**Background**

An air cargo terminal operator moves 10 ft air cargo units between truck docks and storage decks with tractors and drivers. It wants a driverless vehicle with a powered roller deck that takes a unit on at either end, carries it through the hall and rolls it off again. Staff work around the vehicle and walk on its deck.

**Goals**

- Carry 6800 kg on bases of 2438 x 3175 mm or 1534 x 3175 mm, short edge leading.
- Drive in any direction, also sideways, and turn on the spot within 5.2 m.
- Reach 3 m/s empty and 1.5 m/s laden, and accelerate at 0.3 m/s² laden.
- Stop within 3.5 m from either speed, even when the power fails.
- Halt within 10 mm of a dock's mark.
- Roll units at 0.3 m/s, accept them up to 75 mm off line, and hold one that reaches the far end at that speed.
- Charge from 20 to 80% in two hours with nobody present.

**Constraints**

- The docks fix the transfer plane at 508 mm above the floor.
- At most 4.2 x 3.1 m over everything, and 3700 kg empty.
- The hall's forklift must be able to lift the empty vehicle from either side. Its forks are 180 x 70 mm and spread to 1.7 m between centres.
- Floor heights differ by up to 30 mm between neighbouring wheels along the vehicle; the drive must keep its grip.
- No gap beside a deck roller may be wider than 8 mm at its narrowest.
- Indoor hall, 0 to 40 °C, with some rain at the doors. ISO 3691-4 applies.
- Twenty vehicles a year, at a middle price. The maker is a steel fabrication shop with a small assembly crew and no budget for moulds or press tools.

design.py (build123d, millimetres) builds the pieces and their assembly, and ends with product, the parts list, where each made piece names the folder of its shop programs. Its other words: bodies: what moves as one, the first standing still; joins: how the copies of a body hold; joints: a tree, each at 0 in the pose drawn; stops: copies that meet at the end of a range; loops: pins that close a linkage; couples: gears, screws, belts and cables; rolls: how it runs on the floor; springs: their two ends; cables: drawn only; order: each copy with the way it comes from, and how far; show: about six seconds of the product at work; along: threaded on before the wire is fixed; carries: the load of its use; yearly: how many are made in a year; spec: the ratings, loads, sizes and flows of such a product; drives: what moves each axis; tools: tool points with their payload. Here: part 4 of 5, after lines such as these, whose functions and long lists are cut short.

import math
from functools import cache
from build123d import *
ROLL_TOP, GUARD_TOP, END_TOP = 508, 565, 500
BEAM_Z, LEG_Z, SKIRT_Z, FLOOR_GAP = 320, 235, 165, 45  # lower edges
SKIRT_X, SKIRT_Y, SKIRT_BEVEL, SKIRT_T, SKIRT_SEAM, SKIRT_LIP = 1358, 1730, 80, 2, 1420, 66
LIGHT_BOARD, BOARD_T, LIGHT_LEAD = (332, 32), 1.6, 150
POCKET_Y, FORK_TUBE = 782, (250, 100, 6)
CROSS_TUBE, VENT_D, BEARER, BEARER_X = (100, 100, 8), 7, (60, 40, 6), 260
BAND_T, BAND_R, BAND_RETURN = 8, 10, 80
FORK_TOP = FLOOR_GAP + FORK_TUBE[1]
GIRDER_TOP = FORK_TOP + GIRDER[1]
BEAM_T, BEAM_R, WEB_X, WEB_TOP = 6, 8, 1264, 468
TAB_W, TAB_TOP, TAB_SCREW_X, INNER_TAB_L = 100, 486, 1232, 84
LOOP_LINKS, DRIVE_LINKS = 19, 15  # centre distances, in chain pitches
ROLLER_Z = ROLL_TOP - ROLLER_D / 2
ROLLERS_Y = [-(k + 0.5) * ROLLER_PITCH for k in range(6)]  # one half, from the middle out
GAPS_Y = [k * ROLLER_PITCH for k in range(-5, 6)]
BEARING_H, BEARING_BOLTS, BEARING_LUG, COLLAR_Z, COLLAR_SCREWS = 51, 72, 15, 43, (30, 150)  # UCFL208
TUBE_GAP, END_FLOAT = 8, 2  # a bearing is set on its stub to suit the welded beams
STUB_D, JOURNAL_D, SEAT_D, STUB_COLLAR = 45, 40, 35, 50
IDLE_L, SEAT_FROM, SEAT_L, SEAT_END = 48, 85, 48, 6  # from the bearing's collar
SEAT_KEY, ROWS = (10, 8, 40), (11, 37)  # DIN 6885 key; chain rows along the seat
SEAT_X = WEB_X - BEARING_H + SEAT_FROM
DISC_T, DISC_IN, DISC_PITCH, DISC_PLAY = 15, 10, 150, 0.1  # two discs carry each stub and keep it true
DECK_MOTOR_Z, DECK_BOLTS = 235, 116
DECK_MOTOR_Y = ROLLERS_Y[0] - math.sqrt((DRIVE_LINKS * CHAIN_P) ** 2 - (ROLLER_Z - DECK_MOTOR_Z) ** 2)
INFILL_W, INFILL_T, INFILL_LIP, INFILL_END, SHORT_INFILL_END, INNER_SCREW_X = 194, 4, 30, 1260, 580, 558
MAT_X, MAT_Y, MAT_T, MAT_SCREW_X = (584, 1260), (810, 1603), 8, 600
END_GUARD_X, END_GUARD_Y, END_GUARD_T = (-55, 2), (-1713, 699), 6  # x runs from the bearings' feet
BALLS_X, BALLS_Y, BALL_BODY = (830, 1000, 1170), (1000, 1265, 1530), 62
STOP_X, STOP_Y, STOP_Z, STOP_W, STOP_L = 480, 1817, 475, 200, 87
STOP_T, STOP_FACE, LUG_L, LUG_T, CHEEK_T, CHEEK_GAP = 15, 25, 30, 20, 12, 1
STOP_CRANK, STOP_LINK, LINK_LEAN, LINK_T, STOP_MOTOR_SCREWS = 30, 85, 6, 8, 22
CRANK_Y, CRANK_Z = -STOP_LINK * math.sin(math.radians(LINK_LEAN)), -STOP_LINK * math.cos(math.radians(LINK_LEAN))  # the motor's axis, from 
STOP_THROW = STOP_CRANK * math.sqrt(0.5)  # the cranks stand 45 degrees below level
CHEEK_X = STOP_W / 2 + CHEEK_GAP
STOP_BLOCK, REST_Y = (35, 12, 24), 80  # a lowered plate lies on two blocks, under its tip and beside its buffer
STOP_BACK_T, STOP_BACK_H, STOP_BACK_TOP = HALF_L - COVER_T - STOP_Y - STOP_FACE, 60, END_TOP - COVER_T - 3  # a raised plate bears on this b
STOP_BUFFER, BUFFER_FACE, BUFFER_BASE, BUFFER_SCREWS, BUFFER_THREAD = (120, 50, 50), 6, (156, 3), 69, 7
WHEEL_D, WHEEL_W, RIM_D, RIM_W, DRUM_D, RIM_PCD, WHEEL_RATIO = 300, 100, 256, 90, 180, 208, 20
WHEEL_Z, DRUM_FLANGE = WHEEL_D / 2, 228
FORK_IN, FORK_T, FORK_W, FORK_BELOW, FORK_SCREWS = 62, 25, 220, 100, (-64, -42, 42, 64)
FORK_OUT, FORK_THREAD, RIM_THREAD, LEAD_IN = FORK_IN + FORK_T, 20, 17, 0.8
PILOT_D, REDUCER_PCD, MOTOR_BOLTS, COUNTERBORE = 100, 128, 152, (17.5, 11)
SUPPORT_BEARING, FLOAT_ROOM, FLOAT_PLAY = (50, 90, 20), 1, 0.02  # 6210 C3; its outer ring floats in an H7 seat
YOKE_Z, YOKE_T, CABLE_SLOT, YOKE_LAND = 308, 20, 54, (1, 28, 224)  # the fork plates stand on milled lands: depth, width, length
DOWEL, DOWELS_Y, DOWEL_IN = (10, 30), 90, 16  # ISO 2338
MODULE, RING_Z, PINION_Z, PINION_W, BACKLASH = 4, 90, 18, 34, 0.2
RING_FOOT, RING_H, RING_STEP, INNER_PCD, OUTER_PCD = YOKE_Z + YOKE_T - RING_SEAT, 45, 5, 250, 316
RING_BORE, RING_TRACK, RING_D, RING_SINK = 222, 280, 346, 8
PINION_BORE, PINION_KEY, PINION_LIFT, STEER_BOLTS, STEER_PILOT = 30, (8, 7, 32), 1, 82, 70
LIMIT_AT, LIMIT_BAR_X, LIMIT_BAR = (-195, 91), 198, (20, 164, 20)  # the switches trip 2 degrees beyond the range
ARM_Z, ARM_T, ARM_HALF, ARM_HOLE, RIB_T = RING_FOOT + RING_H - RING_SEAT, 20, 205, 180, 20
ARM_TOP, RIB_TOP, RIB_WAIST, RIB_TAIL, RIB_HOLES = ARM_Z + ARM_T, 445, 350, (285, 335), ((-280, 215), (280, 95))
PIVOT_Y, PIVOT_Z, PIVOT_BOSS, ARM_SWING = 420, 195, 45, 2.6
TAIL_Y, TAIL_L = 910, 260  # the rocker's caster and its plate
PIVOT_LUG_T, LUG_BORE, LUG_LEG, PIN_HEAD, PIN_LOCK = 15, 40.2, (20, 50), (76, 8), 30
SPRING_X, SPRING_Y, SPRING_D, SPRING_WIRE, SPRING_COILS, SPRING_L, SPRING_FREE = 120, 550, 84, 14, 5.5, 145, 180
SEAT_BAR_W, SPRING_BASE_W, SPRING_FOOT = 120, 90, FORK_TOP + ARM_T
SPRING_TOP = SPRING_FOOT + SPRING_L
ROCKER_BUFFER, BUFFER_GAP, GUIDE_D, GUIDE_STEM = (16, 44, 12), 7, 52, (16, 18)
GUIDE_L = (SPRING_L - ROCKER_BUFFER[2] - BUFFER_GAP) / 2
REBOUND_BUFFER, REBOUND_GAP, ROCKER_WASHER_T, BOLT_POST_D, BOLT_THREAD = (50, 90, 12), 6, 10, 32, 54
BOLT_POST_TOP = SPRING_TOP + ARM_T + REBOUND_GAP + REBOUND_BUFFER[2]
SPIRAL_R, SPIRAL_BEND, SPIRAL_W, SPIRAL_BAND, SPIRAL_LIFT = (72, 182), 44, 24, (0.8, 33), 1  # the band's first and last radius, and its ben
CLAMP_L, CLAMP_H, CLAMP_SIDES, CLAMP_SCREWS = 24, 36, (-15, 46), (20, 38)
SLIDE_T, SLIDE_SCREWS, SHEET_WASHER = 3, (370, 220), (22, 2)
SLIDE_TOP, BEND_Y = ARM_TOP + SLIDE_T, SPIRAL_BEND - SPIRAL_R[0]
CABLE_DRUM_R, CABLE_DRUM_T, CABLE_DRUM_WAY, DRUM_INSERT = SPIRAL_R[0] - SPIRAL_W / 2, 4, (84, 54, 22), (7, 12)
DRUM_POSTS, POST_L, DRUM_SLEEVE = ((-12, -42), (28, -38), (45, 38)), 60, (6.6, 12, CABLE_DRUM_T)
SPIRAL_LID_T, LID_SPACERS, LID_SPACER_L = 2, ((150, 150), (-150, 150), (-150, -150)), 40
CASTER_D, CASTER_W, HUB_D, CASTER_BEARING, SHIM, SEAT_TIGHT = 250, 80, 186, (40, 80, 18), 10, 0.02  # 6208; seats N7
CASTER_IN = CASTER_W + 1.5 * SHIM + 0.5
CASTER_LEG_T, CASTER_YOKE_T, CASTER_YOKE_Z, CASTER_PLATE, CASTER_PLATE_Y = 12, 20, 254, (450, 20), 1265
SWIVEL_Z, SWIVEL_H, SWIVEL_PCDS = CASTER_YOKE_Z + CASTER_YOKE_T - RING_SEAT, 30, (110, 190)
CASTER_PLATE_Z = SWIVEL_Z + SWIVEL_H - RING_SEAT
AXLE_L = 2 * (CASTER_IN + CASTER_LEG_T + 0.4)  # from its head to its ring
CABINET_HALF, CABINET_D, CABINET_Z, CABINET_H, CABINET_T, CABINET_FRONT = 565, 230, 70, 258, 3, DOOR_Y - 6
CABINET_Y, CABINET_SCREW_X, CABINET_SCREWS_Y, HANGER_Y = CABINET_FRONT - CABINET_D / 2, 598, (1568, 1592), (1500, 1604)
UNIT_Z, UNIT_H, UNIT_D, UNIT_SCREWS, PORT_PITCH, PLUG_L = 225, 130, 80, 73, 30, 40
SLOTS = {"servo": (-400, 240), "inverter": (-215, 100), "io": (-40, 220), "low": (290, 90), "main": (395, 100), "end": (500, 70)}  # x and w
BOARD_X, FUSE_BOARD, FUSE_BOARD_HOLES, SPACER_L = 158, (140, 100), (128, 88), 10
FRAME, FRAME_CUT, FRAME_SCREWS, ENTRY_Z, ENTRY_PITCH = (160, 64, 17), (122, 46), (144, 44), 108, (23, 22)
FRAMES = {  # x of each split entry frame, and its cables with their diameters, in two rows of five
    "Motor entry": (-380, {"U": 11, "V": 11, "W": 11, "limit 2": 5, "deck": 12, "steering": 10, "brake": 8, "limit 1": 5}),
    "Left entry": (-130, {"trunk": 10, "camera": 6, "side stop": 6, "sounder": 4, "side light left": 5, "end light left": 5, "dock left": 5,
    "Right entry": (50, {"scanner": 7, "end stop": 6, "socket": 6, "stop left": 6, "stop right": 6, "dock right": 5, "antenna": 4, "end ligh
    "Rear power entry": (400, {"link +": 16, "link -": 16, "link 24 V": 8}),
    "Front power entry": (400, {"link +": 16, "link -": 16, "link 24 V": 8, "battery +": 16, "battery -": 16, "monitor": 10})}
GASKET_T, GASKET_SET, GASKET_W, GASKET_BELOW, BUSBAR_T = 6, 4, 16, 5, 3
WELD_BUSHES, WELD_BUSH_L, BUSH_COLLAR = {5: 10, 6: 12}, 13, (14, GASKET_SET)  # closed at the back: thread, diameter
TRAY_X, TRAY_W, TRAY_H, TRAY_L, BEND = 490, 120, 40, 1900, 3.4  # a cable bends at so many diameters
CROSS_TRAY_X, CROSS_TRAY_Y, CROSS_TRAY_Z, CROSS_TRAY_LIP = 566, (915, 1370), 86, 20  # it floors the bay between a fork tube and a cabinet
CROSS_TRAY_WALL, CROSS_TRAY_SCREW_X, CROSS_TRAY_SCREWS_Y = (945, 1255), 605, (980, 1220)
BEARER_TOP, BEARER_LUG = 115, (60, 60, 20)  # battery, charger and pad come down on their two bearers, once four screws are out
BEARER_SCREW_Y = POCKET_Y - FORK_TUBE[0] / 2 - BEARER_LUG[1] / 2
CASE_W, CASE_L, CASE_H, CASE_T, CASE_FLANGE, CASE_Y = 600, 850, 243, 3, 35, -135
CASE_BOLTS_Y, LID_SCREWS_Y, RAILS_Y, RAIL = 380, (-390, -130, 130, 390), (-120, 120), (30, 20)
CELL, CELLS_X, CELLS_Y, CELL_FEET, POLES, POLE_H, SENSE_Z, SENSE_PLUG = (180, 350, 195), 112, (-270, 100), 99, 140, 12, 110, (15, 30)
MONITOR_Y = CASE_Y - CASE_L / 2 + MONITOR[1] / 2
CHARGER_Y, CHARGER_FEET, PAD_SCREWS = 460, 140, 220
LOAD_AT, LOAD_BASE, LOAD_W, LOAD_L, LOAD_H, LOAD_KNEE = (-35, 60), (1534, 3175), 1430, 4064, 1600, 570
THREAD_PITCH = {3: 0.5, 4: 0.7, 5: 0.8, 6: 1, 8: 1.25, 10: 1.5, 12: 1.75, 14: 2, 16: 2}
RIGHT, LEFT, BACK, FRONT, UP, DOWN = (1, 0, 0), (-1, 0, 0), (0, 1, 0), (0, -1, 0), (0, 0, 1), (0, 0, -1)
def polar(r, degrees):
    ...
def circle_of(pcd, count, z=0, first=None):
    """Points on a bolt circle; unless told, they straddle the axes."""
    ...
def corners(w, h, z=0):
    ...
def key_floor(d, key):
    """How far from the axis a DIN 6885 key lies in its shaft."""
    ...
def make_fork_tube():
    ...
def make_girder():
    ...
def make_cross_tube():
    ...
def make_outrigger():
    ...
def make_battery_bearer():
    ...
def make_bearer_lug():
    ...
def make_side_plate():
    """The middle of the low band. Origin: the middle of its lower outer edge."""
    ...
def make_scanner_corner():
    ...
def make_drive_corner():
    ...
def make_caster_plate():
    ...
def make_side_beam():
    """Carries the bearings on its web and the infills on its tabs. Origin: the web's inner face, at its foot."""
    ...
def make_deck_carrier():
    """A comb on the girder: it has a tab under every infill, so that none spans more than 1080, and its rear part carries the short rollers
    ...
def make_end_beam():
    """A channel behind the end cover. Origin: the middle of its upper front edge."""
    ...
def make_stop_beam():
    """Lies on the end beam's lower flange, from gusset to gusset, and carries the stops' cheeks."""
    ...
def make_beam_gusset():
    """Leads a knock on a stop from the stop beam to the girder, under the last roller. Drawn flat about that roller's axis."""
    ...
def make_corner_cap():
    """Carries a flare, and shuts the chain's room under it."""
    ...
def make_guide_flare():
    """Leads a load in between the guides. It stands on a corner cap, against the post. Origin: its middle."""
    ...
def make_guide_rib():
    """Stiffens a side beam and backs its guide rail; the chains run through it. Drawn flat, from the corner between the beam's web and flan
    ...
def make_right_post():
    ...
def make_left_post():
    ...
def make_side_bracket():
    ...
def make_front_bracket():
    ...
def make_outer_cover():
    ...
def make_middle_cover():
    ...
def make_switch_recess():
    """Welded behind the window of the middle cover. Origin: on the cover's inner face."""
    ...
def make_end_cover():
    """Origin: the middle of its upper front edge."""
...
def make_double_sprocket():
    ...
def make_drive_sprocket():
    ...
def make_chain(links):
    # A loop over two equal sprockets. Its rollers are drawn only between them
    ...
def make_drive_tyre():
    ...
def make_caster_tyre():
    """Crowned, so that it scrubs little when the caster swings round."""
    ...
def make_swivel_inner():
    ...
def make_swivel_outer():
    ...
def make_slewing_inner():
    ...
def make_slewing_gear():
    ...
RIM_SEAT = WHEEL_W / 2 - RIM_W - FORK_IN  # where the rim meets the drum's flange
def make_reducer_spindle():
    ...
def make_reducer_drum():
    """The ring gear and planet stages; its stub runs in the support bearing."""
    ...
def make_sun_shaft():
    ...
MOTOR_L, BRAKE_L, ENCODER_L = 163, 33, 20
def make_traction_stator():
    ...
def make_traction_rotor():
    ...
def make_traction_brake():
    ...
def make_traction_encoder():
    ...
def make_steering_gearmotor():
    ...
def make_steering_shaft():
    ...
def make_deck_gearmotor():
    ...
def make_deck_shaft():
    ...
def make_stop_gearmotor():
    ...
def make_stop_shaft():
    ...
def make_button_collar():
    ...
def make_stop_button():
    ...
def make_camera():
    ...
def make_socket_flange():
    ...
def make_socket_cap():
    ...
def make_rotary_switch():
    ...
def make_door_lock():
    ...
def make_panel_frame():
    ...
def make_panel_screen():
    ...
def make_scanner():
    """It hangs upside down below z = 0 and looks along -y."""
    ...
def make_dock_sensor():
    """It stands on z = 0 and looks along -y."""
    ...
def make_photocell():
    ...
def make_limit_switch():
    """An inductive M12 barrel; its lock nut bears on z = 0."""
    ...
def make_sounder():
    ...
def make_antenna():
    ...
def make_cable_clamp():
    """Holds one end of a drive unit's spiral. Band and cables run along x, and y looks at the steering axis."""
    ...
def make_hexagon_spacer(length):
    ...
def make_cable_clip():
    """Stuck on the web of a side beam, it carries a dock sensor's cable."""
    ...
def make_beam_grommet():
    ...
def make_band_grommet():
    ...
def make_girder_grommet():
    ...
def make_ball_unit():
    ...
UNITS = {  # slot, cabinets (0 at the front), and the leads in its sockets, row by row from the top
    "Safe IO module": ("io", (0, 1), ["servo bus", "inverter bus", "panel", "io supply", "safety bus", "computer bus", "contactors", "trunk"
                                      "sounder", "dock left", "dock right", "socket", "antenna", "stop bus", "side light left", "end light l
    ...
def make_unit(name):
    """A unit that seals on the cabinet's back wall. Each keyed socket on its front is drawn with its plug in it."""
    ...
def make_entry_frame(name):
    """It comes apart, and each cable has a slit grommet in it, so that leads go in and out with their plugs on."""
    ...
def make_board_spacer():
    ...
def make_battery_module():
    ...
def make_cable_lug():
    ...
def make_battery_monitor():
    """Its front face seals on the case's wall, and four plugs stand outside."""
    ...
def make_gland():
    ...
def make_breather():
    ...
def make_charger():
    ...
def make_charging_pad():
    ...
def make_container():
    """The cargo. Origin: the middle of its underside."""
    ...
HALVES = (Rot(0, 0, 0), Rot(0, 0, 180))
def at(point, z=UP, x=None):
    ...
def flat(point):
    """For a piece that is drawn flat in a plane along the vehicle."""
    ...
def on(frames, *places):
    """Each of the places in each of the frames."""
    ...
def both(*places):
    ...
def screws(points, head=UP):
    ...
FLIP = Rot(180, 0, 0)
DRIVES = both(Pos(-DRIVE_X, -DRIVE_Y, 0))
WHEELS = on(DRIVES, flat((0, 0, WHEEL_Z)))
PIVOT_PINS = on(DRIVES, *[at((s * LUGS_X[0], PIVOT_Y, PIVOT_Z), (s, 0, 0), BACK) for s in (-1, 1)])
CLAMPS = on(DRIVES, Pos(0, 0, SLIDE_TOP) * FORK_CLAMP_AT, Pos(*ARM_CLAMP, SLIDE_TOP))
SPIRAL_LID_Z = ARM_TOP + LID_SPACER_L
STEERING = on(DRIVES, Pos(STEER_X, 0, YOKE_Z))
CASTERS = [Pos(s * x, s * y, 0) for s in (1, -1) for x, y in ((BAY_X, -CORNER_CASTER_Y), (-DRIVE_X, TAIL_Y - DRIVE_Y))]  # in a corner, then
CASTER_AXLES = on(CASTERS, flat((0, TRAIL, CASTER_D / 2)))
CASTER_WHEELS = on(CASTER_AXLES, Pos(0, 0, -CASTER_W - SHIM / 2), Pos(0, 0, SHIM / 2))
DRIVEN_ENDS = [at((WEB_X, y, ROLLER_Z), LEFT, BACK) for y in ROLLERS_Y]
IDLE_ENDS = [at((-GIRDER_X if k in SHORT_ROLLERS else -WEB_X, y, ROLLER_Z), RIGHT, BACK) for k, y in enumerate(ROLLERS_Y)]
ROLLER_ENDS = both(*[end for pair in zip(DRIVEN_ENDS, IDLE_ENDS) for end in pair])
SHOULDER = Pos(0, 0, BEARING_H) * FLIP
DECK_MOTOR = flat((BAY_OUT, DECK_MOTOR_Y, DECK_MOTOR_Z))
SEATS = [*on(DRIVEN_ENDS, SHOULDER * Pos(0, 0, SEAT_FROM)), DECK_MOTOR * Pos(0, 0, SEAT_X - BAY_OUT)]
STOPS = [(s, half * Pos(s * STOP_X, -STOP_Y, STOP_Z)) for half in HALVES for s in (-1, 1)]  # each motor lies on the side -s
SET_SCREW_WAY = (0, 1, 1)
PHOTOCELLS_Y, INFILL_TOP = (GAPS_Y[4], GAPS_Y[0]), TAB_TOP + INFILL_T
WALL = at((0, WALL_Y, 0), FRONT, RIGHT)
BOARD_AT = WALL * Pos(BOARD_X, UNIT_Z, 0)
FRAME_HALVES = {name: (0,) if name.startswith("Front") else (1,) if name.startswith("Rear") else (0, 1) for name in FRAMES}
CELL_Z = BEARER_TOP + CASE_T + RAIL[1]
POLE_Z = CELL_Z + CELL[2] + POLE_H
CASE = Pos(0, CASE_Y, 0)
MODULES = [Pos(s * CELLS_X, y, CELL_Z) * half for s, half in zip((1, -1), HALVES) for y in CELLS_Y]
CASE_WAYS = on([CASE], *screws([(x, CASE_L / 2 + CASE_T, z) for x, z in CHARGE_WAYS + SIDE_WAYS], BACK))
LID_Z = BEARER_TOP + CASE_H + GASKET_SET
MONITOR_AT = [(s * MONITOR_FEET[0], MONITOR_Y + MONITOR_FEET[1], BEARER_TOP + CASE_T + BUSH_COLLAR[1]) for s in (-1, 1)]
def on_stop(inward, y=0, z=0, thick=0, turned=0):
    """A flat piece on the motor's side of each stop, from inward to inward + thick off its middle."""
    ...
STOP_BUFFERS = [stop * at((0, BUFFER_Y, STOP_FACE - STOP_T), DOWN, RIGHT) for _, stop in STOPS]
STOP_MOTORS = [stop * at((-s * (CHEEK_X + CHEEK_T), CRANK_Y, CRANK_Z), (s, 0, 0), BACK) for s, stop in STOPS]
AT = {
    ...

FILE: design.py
    "Roller disc": on(ROLLER_ENDS, *[Pos(0, 0, BEARING_H + TUBE_GAP + DISC_IN + z) for z in (0, DISC_PITCH)]),
    "Drive stub": on(both(*DRIVEN_ENDS), SHOULDER),
    "Idle stub": on(both(*IDLE_ENDS), SHOULDER),
    "Flange housing": ROLLER_ENDS, "Bearing insert": ROLLER_ENDS,
    "Bearing bolt": on(ROLLER_ENDS, *screws([(s * BEARING_BOLTS, 0, -BEAM_T) for s in (-1, 1)], DOWN)),
    "Bearing nut": on(ROLLER_ENDS, *screws([(s * BEARING_BOLTS, 0, BEARING_LUG) for s in (-1, 1)])),
    "Collar screw": on(ROLLER_ENDS, *[at((*polar((JOURNAL_D - 0.03) / 2 + 6, angle), COLLAR_Z), polar(1, angle)) for angle in COLLAR_SCREWS]),
    "Double sprocket": both(*SEATS[:-1]),
    "Drive sprocket": both(SEATS[-1]),
    "Sprocket key": on(both(*SEATS), at((key_floor(SEAT_D, SEAT_KEY), 0, SEAT_L / 2), RIGHT, UP)),
    "Sprocket ring": on(both(*SEATS), Pos(0, 0, SEAT_L + 0.05)),
    "Chain loop": both(*[at((SEAT_X + ROWS[(k + 1) % 2], y, ROLLER_Z), RIGHT, FRONT) for k, y in enumerate(ROLLERS_Y[:-1])]),
    "Drive chain": both(at((SEAT_X + ROWS[0], DECK_MOTOR_Y, DECK_MOTOR_Z), RIGHT, (0, ROLLERS_Y[0] - DECK_MOTOR_Y, ROLLER_Z - DECK_MOTOR_Z))),
    "Deck gearmotor": both(DECK_MOTOR), "Deck shaft": both(DECK_MOTOR),
    "Gearmotor bolt": on(both(DECK_MOTOR), *screws(corners(DECK_BOLTS, DECK_BOLTS, BAND_T))),
    "Infill": [Pos(0, GAPS_Y[k], TAB_TOP) for k in (3, 5, 7)],
    "Sensor infill": both(Pos(0, PHOTOCELLS_Y[0], TAB_TOP)),
    "Short infill": both(*[Pos(0, y, TAB_TOP) for y in GAPS_Y[1:3]]),
    "Short sensor infill": both(Pos(0, PHOTOCELLS_Y[1], TAB_TOP)),
    "Infill screw": both(*screws([(INNER_SCREW_X, y, INFILL_TOP) for y in GAPS_Y])),
    "End guard": both(Pos(WEB_X, 0, INFILL_TOP)),
    "Guard screw": both(*screws([(TAB_SCREW_X, y, INFILL_TOP + END_GUARD_T) for y in GAPS_Y[:-3]])),
    "Photocell": both(*[Pos(0, y, INFILL_TOP) for y in PHOTOCELLS_Y]),
    "Photocell nut": both(*[at((0, y, TAB_TOP), DOWN) for y in PHOTOCELLS_Y]),
    "Ball mat": both(Pos(BALLS_X[1], BALLS_Y[1], TAB_TOP)),
    "Ball unit": both(*[Pos(x, y, TAB_TOP + MAT_T) for x in BALLS_X for y in BALLS_Y]),
    "Mat screw": both(*screws([(x, y, TAB_TOP + MAT_T) for x in (MAT_SCREW_X, TAB_SCREW_X) for y in GAPS_Y[-3:]])),

    "Stop cheek": [stop * flat((x, 0, 0)) for _, stop in STOPS for x in (-CHEEK_X - CHEEK_T, CHEEK_X)],
    "Stop block": [stop * Pos(s * (CHEEK_X - STOP_BLOCK[0] / 2), REST_Y, STOP_FACE - STOP_T - STOP_BLOCK[2]) for _, stop in STOPS for s in (-1, 1)],
    "Stop back": [stop * Pos(0, -STOP_FACE - STOP_BACK_T / 2, STOP_BACK_TOP - STOP_BACK_H - STOP_Z) for _, stop in STOPS],
    "Stop bush": [stop * at((s * CHEEK_X, 0, 0), (s, 0, 0)) for _, stop in STOPS for s in (-1, 1)],
    "Stop plate": [stop * Pos(0, 0, STOP_FACE - STOP_T) for _, stop in STOPS],
    "Stop buffer": STOP_BUFFERS,
    "Buffer screw": on(STOP_BUFFERS, *screws([(s * BUFFER_SCREWS, 0, BUFFER_BASE[1]) for s in (-1, 1)])),
    "Stop lug": [stop * flat((x, 0, 0)) for _, stop in STOPS for x in (-STOP_W / 2, STOP_W / 2 - LUG_T)],
    "Stop pin": [stop * at((s * STOP_W / 2, 0, 0), (s, 0, 0)) for _, stop in STOPS for s in (-1, 1)],
    "Stop crank": on_stop(STOP_W / 2 - LUG_T, CRANK_Y, CRANK_Z, LUG_T, -45),
    "Stop link": on_stop(STOP_W / 2 - LUG_T - LINK_T - 1, STOP_THROW, -STOP_THROW, LINK_T, -90 - LINK_LEAN),
    "Link pin": [stop * at((-s * (STOP_W / 2 - LUG_T), y + STOP_THROW, z - STOP_THROW), (s, 0, 0)) for s, stop in STOPS for y, z in ((0, 0), (CRANK_Y, CRANK_Z))],
    "Crank set screw": [stop * Pos(-s * (STOP_W - LUG_T) / 2, CRANK_Y, CRANK_Z) * at((0, 0, 0), SET_SCREW_WAY) * Pos(0, 0, 13) for s, stop in STOPS],
    "Stop gearmotor": STOP_MOTORS,
    "Stop shaft": [motor * Rot(0, 0, 45 * s) for motor, (s, _) in zip(STOP_MOTORS, STOPS)],
    "Stop motor screw": [motor * at((d * STOP_MOTOR_SCREWS, s * d * STOP_MOTOR_SCREWS, -8), DOWN) for motor, (s, _) in zip(STOP_MOTORS, STOPS) for d in (-1, 1)],

    "Arm plate": on(DRIVES, Pos(0, 0, ARM_Z)),
    "Arm rib": on(DRIVES, *[flat((x, PIVOT_Y, PIVOT_Z)) for x in (-ARM_HALF - RIB_T, ARM_HALF)]),
    "Tail plate": on(DRIVES, Pos(0, TAIL_Y, CASTER_PLATE_Z)),
    "Seat bar": on(DRIVES, Pos(0, SPRING_Y, SPRING_TOP)),
    "Limit bar": on(DRIVES, at((LIMIT_BAR_X, 0, ARM_Z), DOWN, RIGHT)),
    "Slide sheet": on(DRIVES, Pos(0, 0, ARM_TOP)),

    "Sheet screw": on(DRIVES, *screws(corners(*SLIDE_SCREWS, SLIDE_TOP))),
    "Clamp post": on(DRIVES, *screws([(*point, YOKE_Z + YOKE_T) for point in DRUM_POSTS])),
    "Cable drum": on(DRIVES, Pos(0, 0, SLIDE_TOP)),
    "Drum sleeve": on(DRIVES, *screws([(*point, SLIDE_TOP - CABLE_DRUM_T) for point in DRUM_POSTS])),
    "Drum screw": on(DRIVES, *screws([(*point, SLIDE_TOP) for point in DRUM_POSTS])),
    "Drum insert": on(CLAMPS[::2], *screws([(0, y, 0) for y in CLAMP_SCREWS])),
    "Cable clamp": CLAMPS[::2], "Cable guide": CLAMPS[1::2],
    "Clamp screw": on(CLAMPS, *screws([(0, y, CLAMP_H) for y in CLAMP_SCREWS])),
    "Cable band": on(DRIVES, Pos(0, 0, SLIDE_TOP + SPIRAL_LIFT)),
    "Lid spacer": on(DRIVES, *screws([(*point, ARM_TOP) for point in LID_SPACERS])),
    "Spiral lid": on(DRIVES, Pos(0, 0, SPIRAL_LID_Z)), "Cable fence": on(DRIVES, Pos(0, 0, SPIRAL_LID_Z)),
    "Spiral lid screw": on(DRIVES, *screws([(*point, SPIRAL_LID_Z + SPIRAL_LID_T) for point in LID_SPACERS])),
    "Pivot bush": on(DRIVES, *[at((s * (ARM_HALF + RIB_T), PIVOT_Y, PIVOT_Z), (-s, 0, 0)) for s in (-1, 1)]),
    "Pivot pin": PIVOT_PINS,
    "Pin screw": on(PIVOT_PINS, at((PIN_LOCK, 0, -PIN_HEAD[1]), DOWN)),
    "Grease nipple": on(PIVOT_PINS, at((0, 0, -PIN_HEAD[1]), DOWN)),
    "Spring": on(DRIVES, *[Pos(s * SPRING_X, SPRING_Y, SPRING_FOOT) for s in (-1, 1)]),
    "Spring guide": on(DRIVES, *[at((s * SPRING_X, SPRING_Y, z), way) for z, way in ((SPRING_FOOT, UP), (SPRING_TOP, DOWN)) for s in (-1, 1)]),
    "Rocker buffer": on(DRIVES, *[Pos(s * SPRING_X, SPRING_Y, SPRING_FOOT + GUIDE_L) for s in (-1, 1)]),
    "Rebound buffer": on(DRIVES, Pos(0, SPRING_Y, BOLT_POST_TOP - REBOUND_BUFFER[2])),
    "Rocker washer": on(DRIVES, Pos(0, SPRING_Y, BOLT_POST_TOP)),
    "Rocker bolt": on(DRIVES, Pos(0, SPRING_Y, BOLT_POST_TOP + ROCKER_WASHER_T)),
    "Slewing gear": on(DRIVES, Pos(0, 0, RING_FOOT)), "Slewing inner": on(DRIVES, Pos(0, 0, RING_FOOT)),
    "Outer ring screw": on(DRIVES, *screws(circle_of(OUTER_PCD, 8, ARM_TOP - RING_SINK))),
    "Inner ring screw": on(DRIVES, *screws(circle_of(INNER_PCD, 8, YOKE_Z), DOWN)),
    "Yoke": on(DRIVES, Pos(0, 0, YOKE_Z)),
    "Fork screw": on(DRIVES, *screws([(s * FORK_X, y, YOKE_Z + YOKE_T) for s in (-1, 1) for y in FORK_SCREWS])),
    "Fork dowel": on(DRIVES, *[Pos(x, y, WHEEL_Z + FORK_H - DOWEL_IN) for x, y, _ in DOWELS]),
    "Limit switch": on(DRIVES, *screws([(LIMIT_AT[0], s * LIMIT_AT[1], YOKE_Z) for s in (-1, 1)], DOWN)),
    "Steering gearmotor": STEERING, "Steering shaft": STEERING,
    "Steering screw": on(STEERING, *screws(corners(STEER_BOLTS, STEER_BOLTS, -10), DOWN)),
    "Steering pinion": on(STEERING, Pos(0, 0, YOKE_T + PINION_LIFT)),
    "Pinion key": on(STEERING, at((key_floor(PINION_BORE, PINION_KEY), 0, YOKE_T + PINION_LIFT + PINION_W / 2), RIGHT, UP)),
    "Pinion ring": on(STEERING, Pos(0, 0, YOKE_T + PINION_LIFT + PINION_W + 0.05)),
    "Motor plate": on(WHEELS, Pos(0, 0, FORK_IN)),
    "Bearing plate": on(WHEELS, Rot(0, 180, 0) * Pos(0, 0, FORK_IN)),
    "Reducer spindle": on(WHEELS, Pos(0, 0, FORK_IN)), "Reducer drum": on(WHEELS, Pos(0, 0, FORK_IN)), "Sun shaft": on(WHEELS, Pos(0, 0, FORK_IN)),
    "Reducer screw": on(WHEELS, *screws(circle_of(REDUCER_PCD, 6, FORK_OUT - COUNTERBORE[1]))),
    "Wheel rim": on(WHEELS, Pos(0, 0, WHEEL_W / 2 - RIM_W)),
    "Drive tyre": on(WHEELS, Pos(0, 0, -WHEEL_W / 2)),
    "Rim bolt": on(WHEELS, *screws(circle_of(RIM_PCD, 6, FORK_IN + RIM_SEAT - 12), DOWN)),
    "Support inner ring": on(WHEELS, FLIP * Pos(0, 0, FORK_IN + 1)), "Support outer ring": on(WHEELS, FLIP * Pos(0, 0, FORK_IN + 1)),
    "Traction stator": on(WHEELS, Pos(0, 0, FORK_OUT)), "Traction rotor": on(WHEELS, Pos(0, 0, FORK_OUT)),
    "Traction brake": on(WHEELS, Pos(0, 0, FORK_OUT + MOTOR_L)),
    "Traction encoder": on(WHEELS, Pos(0, 0, FORK_OUT + MOTOR_L + BRAKE_L)),
    "Motor screw": on(WHEELS, *screws(corners(MOTOR_BOLTS, MOTOR_BOLTS, FORK_OUT + 12))),

    "Swivel outer": on(CASTERS, Pos(0, 0, SWIVEL_Z)), "Swivel inner": on(CASTERS, Pos(0, 0, SWIVEL_Z)),
    "Swivel screw": on(CASTERS, *screws(circle_of(SWIVEL_PCDS[0], 4, SWIVEL_Z + SWIVEL_H - RING_STEP))),
    "Caster screw": on(CASTERS, *screws(circle_of(SWIVEL_PCDS[1], 4, CASTER_PLATE_Z + CASTER_PLATE[1]))),
    "Caster yoke": on(CASTERS, Pos(0, 0, CASTER_YOKE_Z)),
    "Caster leg": on(CASTER_AXLES, Pos(0, 0, -CASTER_IN - CASTER_LEG_T), Pos(0, 0, CASTER_IN)),
    "Caster axle": on(CASTER_AXLES, Pos(0, 0, -AXLE_L / 2)),
    "Axle ring": on(CASTER_AXLES, Pos(0, 0, AXLE_L / 2 + 0.05)),
    "Wheel spacer": on(CASTER_AXLES, *[Pos(0, 0, k * (CASTER_W + SHIM) - SHIM / 2) for k in (-1, 0, 1)]),
    "Caster hub": CASTER_WHEELS, "Caster tyre": CASTER_WHEELS,
    "Hub spacer": on(CASTER_WHEELS, Pos(0, 0, CASTER_BEARING[2])),
    **dict.fromkeys(("Caster inner ring", "Caster outer ring"), on(CASTER_WHEELS, Pos(0, 0, CASTER_BEARING[2]) * FLIP, Pos(0, 0, CASTER_W - CASTER_BEARING[2]))),

    "Cabinet shell": both(Pos(0, -CABINET_FRONT, CABINET_Z)),
    "Cabinet floor": both(Pos(0, -CABINET_Y, CABINET_Z)),
    "Cabinet bolt": both(*screws([(s * CABINET_SCREW_X, -y, GIRDER_TOP + CABINET_T) for s in (-1, 1) for y in CABINET_SCREWS_Y])),
    **{name: [HALVES[k] * WALL * Pos(FRAMES[name][0], ENTRY_Z, 0) for k in halves] for name, halves in FRAME_HALVES.items()},
    **{name: [HALVES[k] * WALL * Pos(SLOTS[slot][0], UNIT_Z, 0) for k in halves] for name, (slot, halves, _) in UNITS.items()},
    "Cabinet bush": on(both(WALL), *[Pos(x, z, 0) for x, z in WALL_SCREWS]),
    "Unit screw": on(both(WALL), *[Pos(x, z, 3) for x, z in UNIT_FEET]),
    "Frame screw": on(both(WALL), *[Pos(x, z, FRAME[2]) for x, z in FRAME_FEET]),
    "Board spacer": on(both(BOARD_AT), *screws(corners(*FUSE_BOARD_HOLES))),
    "Fuse board": both(BOARD_AT * Pos(0, 0, SPACER_L)),
    "Board screw": on(both(BOARD_AT), *screws(corners(*FUSE_BOARD_HOLES, SPACER_L + BOARD_T))),
    "Cable tray": both(Pos(TRAY_X, 0, FORK_TOP)),
    "Tray screw": both(*screws([(TRAY_X, s * POCKET_Y, FORK_TOP + SKIRT_T) for s in (-1, 1)])),
    "Cross tray": both(Pos(0, 0, CROSS_TRAY_Z)),
    "Cross tray bolt": both(*screws([(s * CROSS_TRAY_SCREW_X, -y, FORK_TOP - SKIRT_T) for s in (-1, 1) for y in CROSS_TRAY_SCREWS_Y], DOWN)),
    "Battery bearer": [Pos(s * BEARER_X, 0, BEARER_TOP - BEARER[1] / 2) for s in (1, -1)],
    "Bearer screw": screws(corners(2 * BEARER_X, 2 * BEARER_SCREW_Y, BEARER_TOP - BEARER[2]), DOWN),
    "Battery case": [CASE * Pos(0, 0, BEARER_TOP)],
    "Case wall": on([CASE], *both(at((0, -CASE_L / 2, BEARER_TOP), FRONT, RIGHT))),
    "Case bolt": on([CASE], *screws(corners(2 * BEARER_X, 2 * CASE_BOLTS_Y, BEARER_TOP + CASE_T))),
    "Module rail": [Pos(0, y + dy, CELL_Z - RAIL[1] / 2) for y in CELLS_Y for dy in RAILS_Y],
    "Battery module": MODULES,
    "Module screw": on(MODULES, *screws(corners(2 * CELL_FEET, 2 * RAILS_Y[1], 6))),
    "Short busbar": [at((s * CELLS_X, sum(CELLS_Y) / 2, POLE_Z), UP, BACK) for s in (-1, 1)],
    "Long busbar": [Pos(0, CELLS_Y[1] + POLES, POLE_Z)],
    "Cable lug": [Pos(s * CELLS_X, CELLS_Y[0] - POLES, POLE_Z) for s in (-1, 1)],
    "Pole bolt": on(MODULES, *screws([(0, s * POLES, CELL[2] + POLE_H + BUSBAR_T) for s in (-1, 1)])),
    "Battery monitor": [Pos(0, MONITOR_Y, BEARER_TOP + CASE_T)],
    "Case bush": screws(MONITOR_AT) + on([CASE], *screws(lid_screws(LID_Z))),
    "Monitor screw": on(screws(MONITOR_AT), Pos(0, 0, 3)),
    "Gland": CASE_WAYS[:2],
    "Breather": CASE_WAYS[2:],
    "Gland nut": on(CASE_WAYS, Pos(0, 0, -CASE_T) * FLIP),
    "Battery lid": [CASE * Pos(0, 0, LID_Z)],
    "Lid gasket": [CASE * Pos(0, 0, LID_Z - GASKET_T)],
    "Lid screw": on([CASE], *screws(lid_screws(LID_Z + CASE_T))),
    "Charger": [Pos(0, CHARGER_Y, BEARER_TOP)],
    "Charger bolt": on([Pos(0, CHARGER_Y, 0)], *screws(corners(2 * BEARER_X, CHARGER_FEET, BEARER_TOP + 4))),
    "Charging pad": [Pos(0, CHARGER_Y, FLOOR_GAP)],
    "Pad screw": on([Pos(0, CHARGER_Y, 0)], *screws(corners(2 * BEARER_X, PAD_SCREWS, FLOOR_GAP + 7), DOWN)),
    "Container": [Pos(*LOAD_AT, ROLL_TOP)],
}

if __name__ == "__main__":
    assembly = Compound(children=[
        *[place * make_fork_tube() for place in AT["Fork tube"]],  # Fork tube
        *[place * make_bearer_lug() for place in AT["Bearer lug"]],  # Bearer lug
        *[place * make_girder() for place in AT["Girder"]],  # Girder
        *[place * make_cross_tube() for place in AT["Cross tube"]],  # Cross tube
        *[place * make_outrigger() for place in AT["Outrigger"]],  # Outrigger
        *[place * make_side_plate() for place in AT["Side plate"]],  # Side plate
        *[place * make_scanner_corner() for place in AT["Scanner corner"]],  # Scanner corner
        *[place * make_drive_corner() for place in AT["Drive corner"]],  # Drive corner
        *[place * make_caster_plate() for place in AT["Caster plate"]],  # Caster plate
        *[place * make_pivot_lug() for place in AT["Pivot lug"]],  # Pivot lug
        *[place * make_spring_base() for place in AT["Spring base"]],  # Spring base
        *[place * make_bolt_post() for place in AT["Bolt post"]],  # Bolt post
        *[place * make_side_bracket() for place in AT["Side bracket"]],  # Side bracket
        *[place * make_front_bracket() for place in AT["Front bracket"]],  # Front bracket
        *[place * make_side_beam() for place in AT["Side beam"]],  # Side beam
        *[place * make_deck_carrier() for place in AT["Deck carrier"]],  # Deck carrier
        *[place * make_end_beam() for place in AT["End beam"]],  # End beam
        *[place * make_stop_beam() for place in AT["Stop beam"]],  # Stop beam
        *[place * make_beam_gusset() for place in AT["Beam gusset"]],  # Beam gusset
        *[place * make_corner_cap() for place in AT["Corner cap"]],  # Corner cap
        *[place * make_guide_flare() for place in AT["Guide flare"]],  # Guide flare
        *[place * make_guide_rib() for place in AT["Guide rib"]],  # Guide rib
        *[place * make_right_post() for place in AT["Right post"]],  # Right post
        *[place * make_left_post() for place in AT["Left post"]],  # Left post
        *[place * make_outer_cover() for place in AT["Outer cover"]],  # Outer cover
        *[place * make_middle_cover() for place in AT["Middle cover"]],  # Middle cover
        *[place * make_switch_recess() for place in AT["Switch recess"]],  # Switch recess
        *[place * make_end_cover() for place in AT["End cover"]],  # End cover
        *[place * make_screw("Cover screw") for place in AT["Cover screw"]],  # Cover screw
        *[place * make_bumper() for place in AT["Bumper"]],  # Bumper
        *[place * make_short_bumper() for place in AT["Short bumper"]],  # Short bumper
        *[place * make_side_skirt() for place in AT["Side skirt"]],  # Side skirt
        *[place * make_button_skirt() for place in AT["Button skirt"]],  # Button skirt
        *[place * make_scanner_skirt() for place in AT["Scanner skirt"]],  # Scanner skirt
        *[place * make_camera_skirt() for place in AT["Camera skirt"]],  # Camera skirt
        *[place * make_screw("Skirt screw") for place in AT["Skirt screw"]],  # Skirt screw
        *[place * make_door() for place in AT["Door"]],  # Door
        *[place * make_panel_door() for place in AT["Panel door"]],  # Panel door
        *[place * make_door_hook() for place in AT["Door hook"]],  # Door hook
        *[place * make_door_gasket() for place in AT["Door gasket"]],  # Door gasket
        *[place * make_door_lock() for place in AT["Door lock"]],  # Door lock
        *[place * make_lock_bush() for place in AT["Lock bush"]],  # Lock bush
        *[place * make_door_pin() for place in AT["Door pin"]],  # Door pin
        *[place * make_panel_frame() for place in AT["Panel frame"]],  # Panel frame
        *[place * make_panel_screen() for place in AT["Panel screen"]],  # Panel screen
        *[place * make_screw("Panel screw") for place in AT["Panel screw"]],  # Panel screw
        *[place * make_light_lens() for place in AT["Light lens"]],  # Light lens
        *[place * make_light_board() for place in AT["Light board"]],  # Light board
        *[place * make_light_potting() for place in AT["Light potting"]],  # Light potting
        *[place * make_screw("Light screw") for place in AT["Light screw"]],  # Light screw
        *[place * make_scanner_bracket() for place in AT["Scanner bracket"]],  # Scanner bracket
        *[place * make_scanner() for place in AT["Scanner"]],  # Scanner
        *[place * make_screw("Scanner screw") for place in AT["Scanner screw"]],  # Scanner screw
        *[place * make_screw("Bracket bolt") for place in AT["Bracket bolt"]],  # Bracket bolt
        *[place * make_button_collar() for place in AT["Button collar"]],  # Button collar
        *[place * make_stop_button() for place in AT["Stop button"]],  # Stop button
        *[place * make_panel_nut("Button nut") for place in AT["Button nut"]],  # Button nut
        *[place * make_camera() for place in AT["Camera"]],  # Camera
        *[place * make_panel_nut("Camera nut") for place in AT["Camera nut"]],  # Camera nut
        *[place * make_socket_flange() for place in AT["Socket flange"]],  # Socket flange
        *[place * make_socket_cap() for place in AT["Socket cap"]],  # Socket cap
        *[place * make_screw("Socket screw") for place in AT["Socket screw"]],  # Socket screw
        *[place * make_lock_nut("Socket nut") for place in AT["Socket nut"]],  # Socket nut
        *[place * make_rotary_switch() for place in AT["Rotary switch"]],  # Rotary switch
        *[place * make_panel_nut("Switch nut") for place in AT["Switch nut"]],  # Switch nut
        *[place * make_dock_sensor() for place in AT["Dock sensor"]],  # Dock sensor
        *[place * make_screw("Sensor screw") for place in AT["Sensor screw"]],  # Sensor screw
        *[place * make_sounder() for place in AT["Sounder"]],  # Sounder
        *[place * make_antenna() for place in AT["Antenna"]],  # Antenna
        *[place * make_panel_nut("Signal nut") for place in AT["Signal nut"]],  # Signal nut
        *[place * make_cable_clip() for place in AT["Cable clip"]],  # Cable clip
        *[place * make_beam_grommet() for place in AT["Beam grommet"]],  # Beam grommet
        *[place * make_band_grommet() for place in AT["Band grommet"]],  # Band grommet
        *[place * make_girder_grommet() for place in AT["Girder grommet"]],  # Girder grommet
        *[place * make_guide_rail() for place in AT["Guide rail"]],  # Guide rail
        *[place * make_screw("Guide bolt") for place in AT["Guide bolt"]],  # Guide bolt
        *[place * make_lock_nut("Guide nut") for place in AT["Guide nut"]],  # Guide nut
        *[place * make_roller_tube() for place in AT["Roller tube"]],  # Roller tube
        *[place * make_short_roller_tube() for place in AT["Short roller tube"]],  # Short roller tube
        *[place * make_roller_disc() for place in AT["Roller disc"]],  # Roller disc
        *[place * make_drive_stub() for place in AT["Drive stub"]],  # Drive stub
        *[place * make_idle_stub() for place in AT["Idle stub"]],  # Idle stub
        *[place * make_flange_housing() for place in AT["Flange housing"]],  # Flange housing
        *[place * make_bearing_insert() for place in AT["Bearing insert"]],  # Bearing insert
        *[place * make_screw("Bearing bolt") for place in AT["Bearing bolt"]],  # Bearing bolt
        *[place * make_lock_nut("Bearing nut") for place in AT["Bearing nut"]],  # Bearing nut
        *[place * make_screw("Collar screw") for place in AT["Collar screw"]],  # Collar screw
        *[place * make_double_sprocket() for place in AT["Double sprocket"]],  # Double sprocket
        *[place * make_drive_sprocket() for place in AT["Drive sprocket"]],  # Drive sprocket
        *[place * make_key(SEAT_KEY) for place in AT["Sprocket key"]],  # Sprocket key
        *[place * make_circlip(SEAT_D) for place in AT["Sprocket ring"]],  # Sprocket ring
        *[place * make_chain(LOOP_LINKS) for place in AT["Chain loop"]],  # Chain loop
        *[place * make_chain(DRIVE_LINKS) for place in AT["Drive chain"]],  # Drive chain
        *[place * make_deck_gearmotor() for place in AT["Deck gearmotor"]],  # Deck gearmotor
        *[place * make_deck_shaft() for place in AT["Deck shaft"]],  # Deck shaft
        *[place * make_screw("Gearmotor bolt") for place in AT["Gearmotor bolt"]],  # Gearmotor bolt
        *[place * make_infill() for place in AT["Infill"]],  # Infill
        *[place * make_sensor_infill() for place in AT["Sensor infill"]],  # Sensor infill
        *[place * make_short_infill() for place in AT["Short infill"]],  # Short infill
        *[place * make_short_sensor_infill() for place in AT["Short sensor infill"]],  # Short sensor infill
        *[place * make_screw("Infill screw") for place in AT["Infill screw"]],  # Infill screw
        *[place * make_photocell() for place in AT["Photocell"]],  # Photocell
        *[place * make_panel_nut("Photocell nut") for place in AT["Photocell nut"]],  # Photocell nut
        *[place * make_ball_mat() for place in AT["Ball mat"]],  # Ball mat
        *[place * make_ball_unit() for place in AT["Ball unit"]],  # Ball unit
        *[place * make_screw("Mat screw") for place in AT["Mat screw"]],  # Mat screw
        *[place * make_end_guard() for place in AT["End guard"]],  # End guard
        *[place * make_screw("Guard screw") for place in AT["Guard screw"]],  # Guard screw
        *[place * make_stop_cheek() for place in AT["Stop cheek"]],  # Stop cheek
        *[place * make_stop_block() for place in AT["Stop block"]],  # Stop block
        *[place * make_stop_back() for place in AT["Stop back"]],  # Stop back
        *[place * make_stop_bush() for place in AT["Stop bush"]],  # Stop bush
        *[place * make_stop_plate() for place in AT["Stop plate"]],  # Stop plate
        *[place * make_stop_lug() for place in AT["Stop lug"]],  # Stop lug
        *[place * make_stop_buffer() for place in AT["Stop buffer"]],  # Stop buffer
        *[place * make_screw("Buffer screw") for place in AT["Buffer screw"]],  # Buffer screw
        *[place * make_shoulder_screw("Stop pin") for place in AT["Stop pin"]],  # Stop pin
        *[place * make_stop_crank() for place in AT["Stop crank"]],  # Stop crank
        *[place * make_stop_link() for place in AT["Stop link"]],  # Stop link
        *[place * make_shoulder_screw("Link pin") for place in AT["Link pin"]],  # Link pin
        *[place * make_screw("Crank set screw") for place in AT["Crank set screw"]],  # Crank set screw
        *[place * make_stop_gearmotor() for place in AT["Stop gearmotor"]],  # Stop gearmotor
        *[place * make_stop_shaft() for place in AT["Stop shaft"]],  # Stop shaft
        *[place * make_screw("Stop motor screw") for place in AT["Stop motor screw"]],  # Stop motor screw
        *[place * make_arm_plate() for place in AT["Arm plate"]],  # Arm plate
        *[place * make_arm_rib() for place in AT["Arm rib"]],  # Arm rib
        *[place * make_tail_plate() for place in AT["Tail plate"]],  # Tail plate
        *[place * make_seat_bar() for place in AT["Seat bar"]],  # Seat bar
        *[place * make_limit_bar() for place in AT["Limit bar"]],  # Limit bar
        *[place * make_slide_sheet() for place in AT["Slide sheet"]],  # Slide sheet
        *[place * make_sheet_screw() for place in AT["Sheet screw"]],  # Sheet screw
        *[place * make_cable_clamp() for place in AT["Cable clamp"]],  # Cable clamp
        *[place * make_hexagon_spacer(POST_L) for place in AT["Clamp post"]],  # Clamp post
        *[place * make_screw("Clamp screw") for place in AT["Clamp screw"]],  # Clamp screw
        *[place * make_cable_clamp() for place in AT["Cable guide"]],  # Cable guide
        *[place * make_cable_drum() for place in AT["Cable drum"]],  # Cable drum
        *[place * make_drum_insert() for place in AT["Drum insert"]],  # Drum insert
        *[place * make_drum_sleeve() for place in AT["Drum sleeve"]],  # Drum sleeve
        *[place * make_screw("Drum screw") for place in AT["Drum screw"]],  # Drum screw
        *[place * make_cable_band() for place in AT["Cable band"]],  # Cable band
        *[place * make_hexagon_spacer(LID_SPACER_L) for place in AT["Lid spacer"]],  # Lid spacer
        *[place * make_spiral_lid() for place in AT["Spiral lid"]],  # Spiral lid
        *[place * make_cable_fence() for place in AT["Cable fence"]],  # Cable fence
        *[place * make_screw("Spiral lid screw") for place in AT["Spiral lid screw"]],  # Spiral lid screw
        *[place * make_pivot_bush() for place in AT["Pivot bush"]],  # Pivot bush
        *[place * make_pivot_pin() for place in AT["Pivot pin"]],  # Pivot pin
        *[place * make_screw("Pin screw") for place in AT["Pin screw"]],  # Pin screw
        *[place * make_grease_nipple() for place in AT["Grease nipple"]],  # Grease nipple
        *[place * make_spring() for place in AT["Spring"]],  # Spring
        *[place * make_spring_guide() for place in AT["Spring guide"]],  # Spring guide
        *[place * make_rocker_buffer() for place in AT["Rocker buffer"]],  # Rocker buffer
        *[place * make_rebound_buffer() for place in AT["Rebound buffer"]],  # Rebound buffer
        *[place * make_rocker_washer() for place in AT["Rocker washer"]],  # Rocker washer
        *[place * make_screw("Rocker bolt") for place in AT["Rocker bolt"]],  # Rocker bolt
        *[place * make_slewing_gear() for place in AT["Slewing gear"]],  # Slewing gear
        *[place * make_slewing_inner() for place in AT["Slewing inner"]],  # Slewing inner
        *[place * make_screw("Outer ring screw") for place in AT["Outer ring screw"]],  # Outer ring screw
        *[place * make_screw("Inner ring screw") for place in AT["Inner ring screw"]],  # Inner ring screw
        *[place * make_yoke() for place in AT["Yoke"]],  # Yoke
        *[place * make_screw("Fork screw") for place in AT["Fork screw"]],  # Fork screw
        *[place * make_fork_dowel() for place in AT["Fork dowel"]],  # Fork dowel
        *[place * make_limit_switch() for place in AT["Limit switch"]],  # Limit switch
        *[place * make_steering_gearmotor() for place in AT["Steering gearmotor"]],  # Steering gearmotor
        *[place * make_steering_shaft() for place in AT["Steering shaft"]],  # Steering shaft
        *[place * make_screw("Steering screw") for place in AT["Steering screw"]],  # Steering screw
        *[place * make_steering_pinion() for place in AT["Steering pinion"]],  # Steering pinion
        *[place * make_key(PINION_KEY) for place in AT["Pinion key"]],  # Pinion key
        *[place * make_circlip(PINION_BORE) for place in AT["Pinion ring"]],  # Pinion ring
        *[place * make_motor_plate() for place in AT["Motor plate"]],  # Motor plate
        *[place * make_bearing_plate() for place in AT["Bearing plate"]],  # Bearing plate
        *[place * make_reducer_spindle() for place in AT["Reducer spindle"]],  # Reducer spindle
        *[place * make_reducer_drum() for place in AT["Reducer drum"]],  # Reducer drum
        *[place * make_sun_shaft() for place in AT["Sun shaft"]],  # Sun shaft
        *[place * make_screw("Reducer screw") for place in AT["Reducer screw"]],  # Reducer screw
        *[place * make_wheel_rim() for place in AT["Wheel rim"]],  # Wheel rim
        *[place * make_drive_tyre() for place in AT["Drive tyre"]],  # Drive tyre
        *[place * make_screw("Rim bolt") for place in AT["Rim bolt"]],  # Rim bolt
        *[place * make_inner_ring(SUPPORT_BEARING) for place in AT["Support inner ring"]],  # Support inner ring
        *[place * make_outer_ring(SUPPORT_BEARING) for place in AT["Support outer ring"]],  # Support outer ring
        *[place * make_traction_stator() for place in AT["Traction stator"]],  # Traction stator
        *[place * make_traction_rotor() for place in AT["Traction rotor"]],  # Traction rotor
        *[place * make_traction_brake() for place in AT["Traction brake"]],  # Traction brake
        *[place * make_traction_encoder() for place in AT["Traction encoder"]],  # Traction encoder
        *[place * make_screw("Motor screw") for place in AT["Motor screw"]],  # Motor screw
        *[place * make_swivel_outer() for place in AT["Swivel outer"]],  # Swivel outer
        *[place * make_swivel_inner() for place in AT["Swivel inner"]],  # Swivel inner
        *[place * make_screw("Swivel screw") for place in AT["Swivel screw"]],  # Swivel screw
        *[place * make_screw("Caster screw") for place in AT["Caster screw"]],  # Caster screw
        *[place * make_caster_yoke() for place in AT["Caster yoke"]],  # Caster yoke
        *[place * make_caster_leg() for place in AT["Caster leg"]],  # Caster leg
        *[place * make_caster_axle() for place in AT["Caster axle"]],  # Caster axle
        *[place * make_circlip(CASTER_BEARING[0]) for place in AT["Axle ring"]],  # Axle ring
        *[place * make_wheel_spacer() for place in AT["Wheel spacer"]],  # Wheel spacer
        *[place * make_caster_hub() for place in AT["Caster hub"]],  # Caster hub
        *[place * make_caster_tyre() for place in AT["Caster tyre"]],  # Caster tyre
        *[place * make_hub_spacer() for place in AT["Hub spacer"]],  # Hub spacer
        *[place * make_inner_ring(CASTER_BEARING) for place in AT["Caster inner ring"]],  # Caster inner ring
        *[place * make_outer_ring(CASTER_BEARING) for place in AT["Caster outer ring"]],  # Caster outer ring
        *[place * make_cabinet_shell() for place in AT["Cabinet shell"]],  # Cabinet shell
        *[place * make_cabinet_floor() for place in AT["Cabinet floor"]],  # Cabinet floor
        *[place * make_screw("Cabinet bolt") for place in AT["Cabinet bolt"]],  # Cabinet bolt
        *[place * make_entry_frame("Motor entry") for place in AT["Motor entry"]],  # Motor entry
        *[place * make_entry_frame("Left entry") for place in AT["Left entry"]],  # Left entry

        *[place * make_entry_frame("Right entry") for place in AT["Right entry"]],  # Right entry
        *[place * make_entry_frame("Front power entry") for place in AT["Front power entry"]],  # Front power entry
        *[place * make_entry_frame("Rear power entry") for place in AT["Rear power entry"]],  # Rear power entry
        *[place * make_screw("Frame screw") for place in AT["Frame screw"]],  # Frame screw
        *[place * make_unit("Servo drive") for place in AT["Servo drive"]],  # Servo drive
        *[place * make_unit("Deck inverter") for place in AT["Deck inverter"]],  # Deck inverter
        *[place * make_unit("Safe IO module") for place in AT["Safe IO module"]],  # Safe IO module
        *[place * make_unit("DC converter") for place in AT["DC converter"]],  # DC converter
        *[place * make_unit("Contactor pair") for place in AT["Contactor pair"]],  # Contactor pair
        *[place * make_unit("Main fuse") for place in AT["Main fuse"]],  # Main fuse
        *[place * make_unit("Safety controller") for place in AT["Safety controller"]],  # Safety controller
        *[place * make_unit("Link fuse block") for place in AT["Link fuse block"]],  # Link fuse block
        *[place * make_unit("Navigation computer") for place in AT["Navigation computer"]],  # Navigation computer
        *[place * make_cabinet_bush() for place in AT["Cabinet bush"]],  # Cabinet bush
        *[place * make_screw("Unit screw") for place in AT["Unit screw"]],  # Unit screw
        *[place * make_board_spacer() for place in AT["Board spacer"]],  # Board spacer
        *[place * make_fuse_board() for place in AT["Fuse board"]],  # Fuse board
        *[place * make_screw("Board screw") for place in AT["Board screw"]],  # Board screw
        *[place * make_cable_tray() for place in AT["Cable tray"]],  # Cable tray
        *[place * make_screw("Tray screw") for place in AT["Tray screw"]],  # Tray screw
        *[place * make_cross_tray() for place in AT["Cross tray"]],  # Cross tray
        *[place * make_screw("Cross tray bolt") for place in AT["Cross tray bolt"]],  # Cross tray bolt
        *[place * make_battery_bearer() for place in AT["Battery bearer"]],  # Battery bearer
        *[place * make_screw("Bearer screw") for place in AT["Bearer screw"]],  # Bearer screw
        *[place * make_battery_case() for place in AT["Battery case"]],  # Battery case
        *[place * make_case_wall() for place in AT["Case wall"]],  # Case wall
        *[place * make_screw("Case bolt") for place in AT["Case bolt"]],  # Case bolt
        *[place * make_module_rail() for place in AT["Module rail"]],  # Module rail
        *[place * make_battery_module() for place in AT["Battery module"]],  # Battery module
        *[place * make_screw("Module screw") for place in AT["Module screw"]],  # Module screw
        *[place * make_short_busbar() for place in AT["Short busbar"]],  # Short busbar
        *[place * make_long_busbar() for place in AT["Long busbar"]],  # Long busbar
        *[place * make_cable_lug() for place in AT["Cable lug"]],  # Cable lug
        *[place * make_screw("Pole bolt") for place in AT["Pole bolt"]],  # Pole bolt
        *[place * make_battery_monitor() for place in AT["Battery monitor"]],  # Battery monitor
        *[place * make_case_bush() for place in AT["Case bush"]],  # Case bush
        *[place * make_screw("Monitor screw") for place in AT["Monitor screw"]],  # Monitor screw
        *[place * make_gland() for place in AT["Gland"]],  # Gland
        *[place * make_breather() for place in AT["Breather"]],  # Breather
        *[place * make_panel_nut("Gland nut") for place in AT["Gland nut"]],  # Gland nut
        *[place * make_battery_lid() for place in AT["Battery lid"]],  # Battery lid
        *[place * make_lid_gasket() for place in AT["Lid gasket"]],  # Lid gasket
        *[place * make_screw("Lid screw") for place in AT["Lid screw"]],  # Lid screw
        *[place * make_charger() for place in AT["Charger"]],  # Charger
        *[place * make_screw("Charger bolt") for place in AT["Charger bolt"]],  # Charger bolt
        *[place * make_charging_pad() for place in AT["Charging pad"]],  # Charging pad
        *[place * make_screw("Pad screw") for place in AT["Pad screw"]],  # Pad screw
        *[place * make_container() for place in AT["Container"]],  # Container
    ])


# The product

def every(*names):
    return [f"{name}-{k + 1}" for name in names for k in range(len(AT[name]))]


def share(k, parts, *names):
    """The copies of each piece that belong to the k-th of so many like groups."""
    return [copy for name in names for copy in every(name)[k * len(AT[name]) // parts:(k + 1) * len(AT[name]) // parts]]


def half(k, *names):
    return share(k, 2, *names)


def one(name, k=0):
    return f"{name}-{k + 1}"


def place_of(copy):
    name, _, number = copy.rpartition("-")
    return AT[name][int(number) - 1]


def where(place, point=(0, 0, 0)):
    return [round(v, 3) for v in (place * Pos(*point)).position]


def way_of(place, way=UP):
    return [round(b - a, 3) for a, b in zip(where(place), where(place, way))]


RED, GREY, ZINC, BLACK, STEEL = "#d3291f paint", "#b9c1c6 paint", "zinc steel", "black plastic", "steel"
S235, S355, DC01, C45 = "mild steel S235", "structural steel S355", "steel DC01", "steel C45"
MADE = {
    (S355, RED): ["Fork tube", "Bearer lug", "Battery bearer", "Girder", "Cross tube", "Outrigger", "Caster plate", "Pivot lug", "Spring base", "Bolt post", "Beam gusset", "Stop beam",
                  "Corner cap", "Guide flare", "Guide rib", "Guide rail", "Stop back",
                  "Stop cheek", "Stop block", "Stop plate", "Stop lug", "Arm plate", "Arm rib", "Tail plate", "Seat bar", "Limit bar", "Spring guide", "Caster yoke", "Caster leg"],
    (S235, RED): ["Side plate", "Scanner corner", "Drive corner", "Side bracket", "Front bracket", "Side beam", "Deck carrier", "End beam", "Right post", "Left post",
                  "Outer cover", "Middle cover", "Switch recess", "End cover"],
    (DC01, GREY): ["Side skirt", "Button skirt", "Scanner skirt", "Camera skirt", "Door", "Panel door", "Door hook", "Cabinet shell", "Cabinet floor", "Battery case", "Case wall", "Battery lid",
                   "Spiral lid"],
    (S235, GREY): ["Module rail", "Door pin", "Cable fence"],
    (S355, "#aab0b4 paint"): ["Roller tube", "Short roller tube", "Roller disc", "Drive stub", "Idle stub"],
    (S355, ZINC): ["Ball mat", "End guard", "Stop crank", "Stop link", "Yoke", "Motor plate", "Bearing plate",
                   "Wheel rim", "Caster hub", "Hub spacer", "Wheel spacer", "Rocker washer"],
    ("galvanised steel DX51D", ZINC): ["Infill", "Sensor infill", "Short infill", "Short sensor infill", "Cable tray", "Cross tray"],
    (S235, ZINC): ["Scanner bracket"],
    (C45, ZINC): ["Caster axle"],
    ("alloy steel 42CrMo4", "blackened steel"): ["Steering pinion", "Pivot pin"],
    ("acetal (POM)", BLACK): ["Slide sheet"],
    ("PA12", "white plastic"): ["Cable drum"],
    ("stainless spring steel 301", "stainless steel"): ["Cable band"],
    ("spring steel", "blue paint"): ["Spring"],
    ("phosphor bronze", "phosphor bronze"): ["Stop bush", "Pivot bush"],
    ("copper", "tin"): ["Short busbar", "Long busbar"],
    ("foam", "#f0e6e2 plastic"): ["Bumper", "Short bumper"],
    ("foam", "black rubber"): ["Door gasket", "Lid gasket"],
    ("acrylic", "#5dffa0 plastic"): ["Light lens"],
    ("FR4", "green"): ["Light board", "Fuse board"]}


def tapped(d, starts, way, depth, pitch=None, male=False):
    return [{"male": male, "d": d, "pitch": pitch or THREAD_PITCH[d], "from": list(p), "to": [a + depth * w for a, w in zip(p, way)]} for p in starts]


def barrel(d, length, pitch=None, z=0):
    return tapped(d, [(0, 0, z)], DOWN, length, pitch, True)


def bought(name, finish, grams=None, threads=None, **more):
    return {"bought": name, "finish": finish, **({"grams": grams} if grams else {}), **({"threads": threads} if threads else {}), **more}


MOTOR = "AC traction motor 48 V 5 kW, 3000 to 4800 rpm, with 25 Nm spring brake and encoder"
REDUCER = "planetary wheel reducer 20:1, 900 Nm, with taper bearings and lip seals"
STEERING_MOTOR = "servo gearmotor 48 V 750 W with planetary gearbox 80:1, brake and multi-turn encoder"
DECK_GEARMOTOR = "helical geared motor 48 V 1.1 kW 33:1, 43 rpm, with brake"
STOP_GEARMOTOR = "planetary geared motor 24 V 10 W 300:1 with current-limiting driver, brake and two limit switches"
SLEWING = "sealed ball slewing bearing 222 x 368 x 45, outer gear module 4, 90 teeth"
SWIVEL = "sealed ball slewing bearing 70 x 220 x 30"
FLANGE_BEARING = "two-bolt flange bearing UCFL208"
BUTTON = "emergency stop palm button 90 mm, 2 NC contacts 24 V 4 A, M22"
SOCKET_UNIT, PANEL_UNIT = "flanged pendant socket, 8 poles, with cap", "7 inch touch panel 24 V 6 W with front gasket"
DRIVE_TYRE, CASTER_TYRE = (f"{kind} {d} x {w} of polyurethane casting resin, 93 Shore A, poured on the maker's rim" for kind, d, w in (("tyre", WHEEL_D, WHEEL_W), ("crowned tyre", CASTER_D, CASTER_W)))
BLUE, MOTOR_GREY, TYRE = "#2a5ca8 paint", "#4b5158 paint", "#b8702a rubber"
BOUGHT = {
    **{name: bought(size, ZINC) for name, size in SCREWS.items()},
    **{name: bought(f"ISO10511 M{size[0]}", ZINC) for name, size in LOCK_NUTS.items()},
    **{name: bought(f"blind weld bush M{m}, {WELD_BUSHES[m]} x {WELD_BUSH_L}{collar}", STEEL, threads=tapped(m, [(0, 0, 0)], DOWN, WELD_BUSH_L - 3), material=S235)
       for name, m, collar in (("Cabinet bush", 5, ""), ("Case bush", 5, ", with collar {} x {}".format(*BUSH_COLLAR)), ("Lock bush", 6, ""))},
    **{name: bought(f"shoulder screw ISO 7379 {d} x {length} M{m}", "blackened steel", threads=barrel(m, thread), material=STEEL) for name, (d, length, m, thread, _, _) in SHOULDER_SCREWS.items()},
    **{name: bought(f"lock nut M{d} x {pitch}", ZINC, threads=tapped(d, [(0, 0, 0)], UP, high, pitch), material=STEEL) for name, (d, pitch, _, high) in PANEL_NUTS.items()},
    **{name: bought(f"circlip DIN 471 {d}", "blackened steel", flexible=True, material="spring steel") for name, d in (("Sprocket ring", SEAT_D), ("Pinion ring", PINION_BORE), ("Axle ring", CASTER_BEARING[0]))},
    **{name: bought("parallel key DIN 6885 A {} x {} x {}".format(*size), STEEL, material=C45) for name, size in (("Sprocket key", SEAT_KEY), ("Pinion key", PINION_KEY))},
    "Sheet screw": bought("button screw M6 x 12 with captive washer 22 x 2", ZINC, threads=barrel(6, 12 - SHEET_WASHER[1]), material=STEEL),
    "Grease nipple": bought("grease nipple DIN 71412 A M6", ZINC, 3, barrel(6, 5.5), material=STEEL),
    "Drum sleeve": bought("knurled compression limiter {} x {} x {}".format(*DRUM_SLEEVE), "brass", material="brass C360"),
    "Drum insert": bought(f"INSERT M6x{DRUM_INSERT[1]}", "brass"),
    "Fork dowel": bought("ISO2338 {}x{}".format(*DOWEL), STEEL),
    "Rocker buffer": bought("rubber ring buffer {} x {} x {} with a bonded steel face".format(*ROCKER_BUFFER), "black rubber", 40, material="rubber"),
    "Rebound buffer": bought("polyurethane ring buffer {} x {} x {}, 90 Shore A".format(*REBOUND_BUFFER), TYRE, 65, material="polyurethane rubber"),
    **{name: bought(f"hexagon spacer M6 x {length}, male and female", ZINC, grams, barrel(6, 12) + tapped(6, [(0, 0, length)], DOWN, 16), material=STEEL)
       for name, length, grams in (("Clamp post", POST_L, 40), ("Lid spacer", LID_SPACER_L, 26))},
    "Flange housing": bought(FLANGE_BEARING, BLUE, 1400, material="cast iron"),
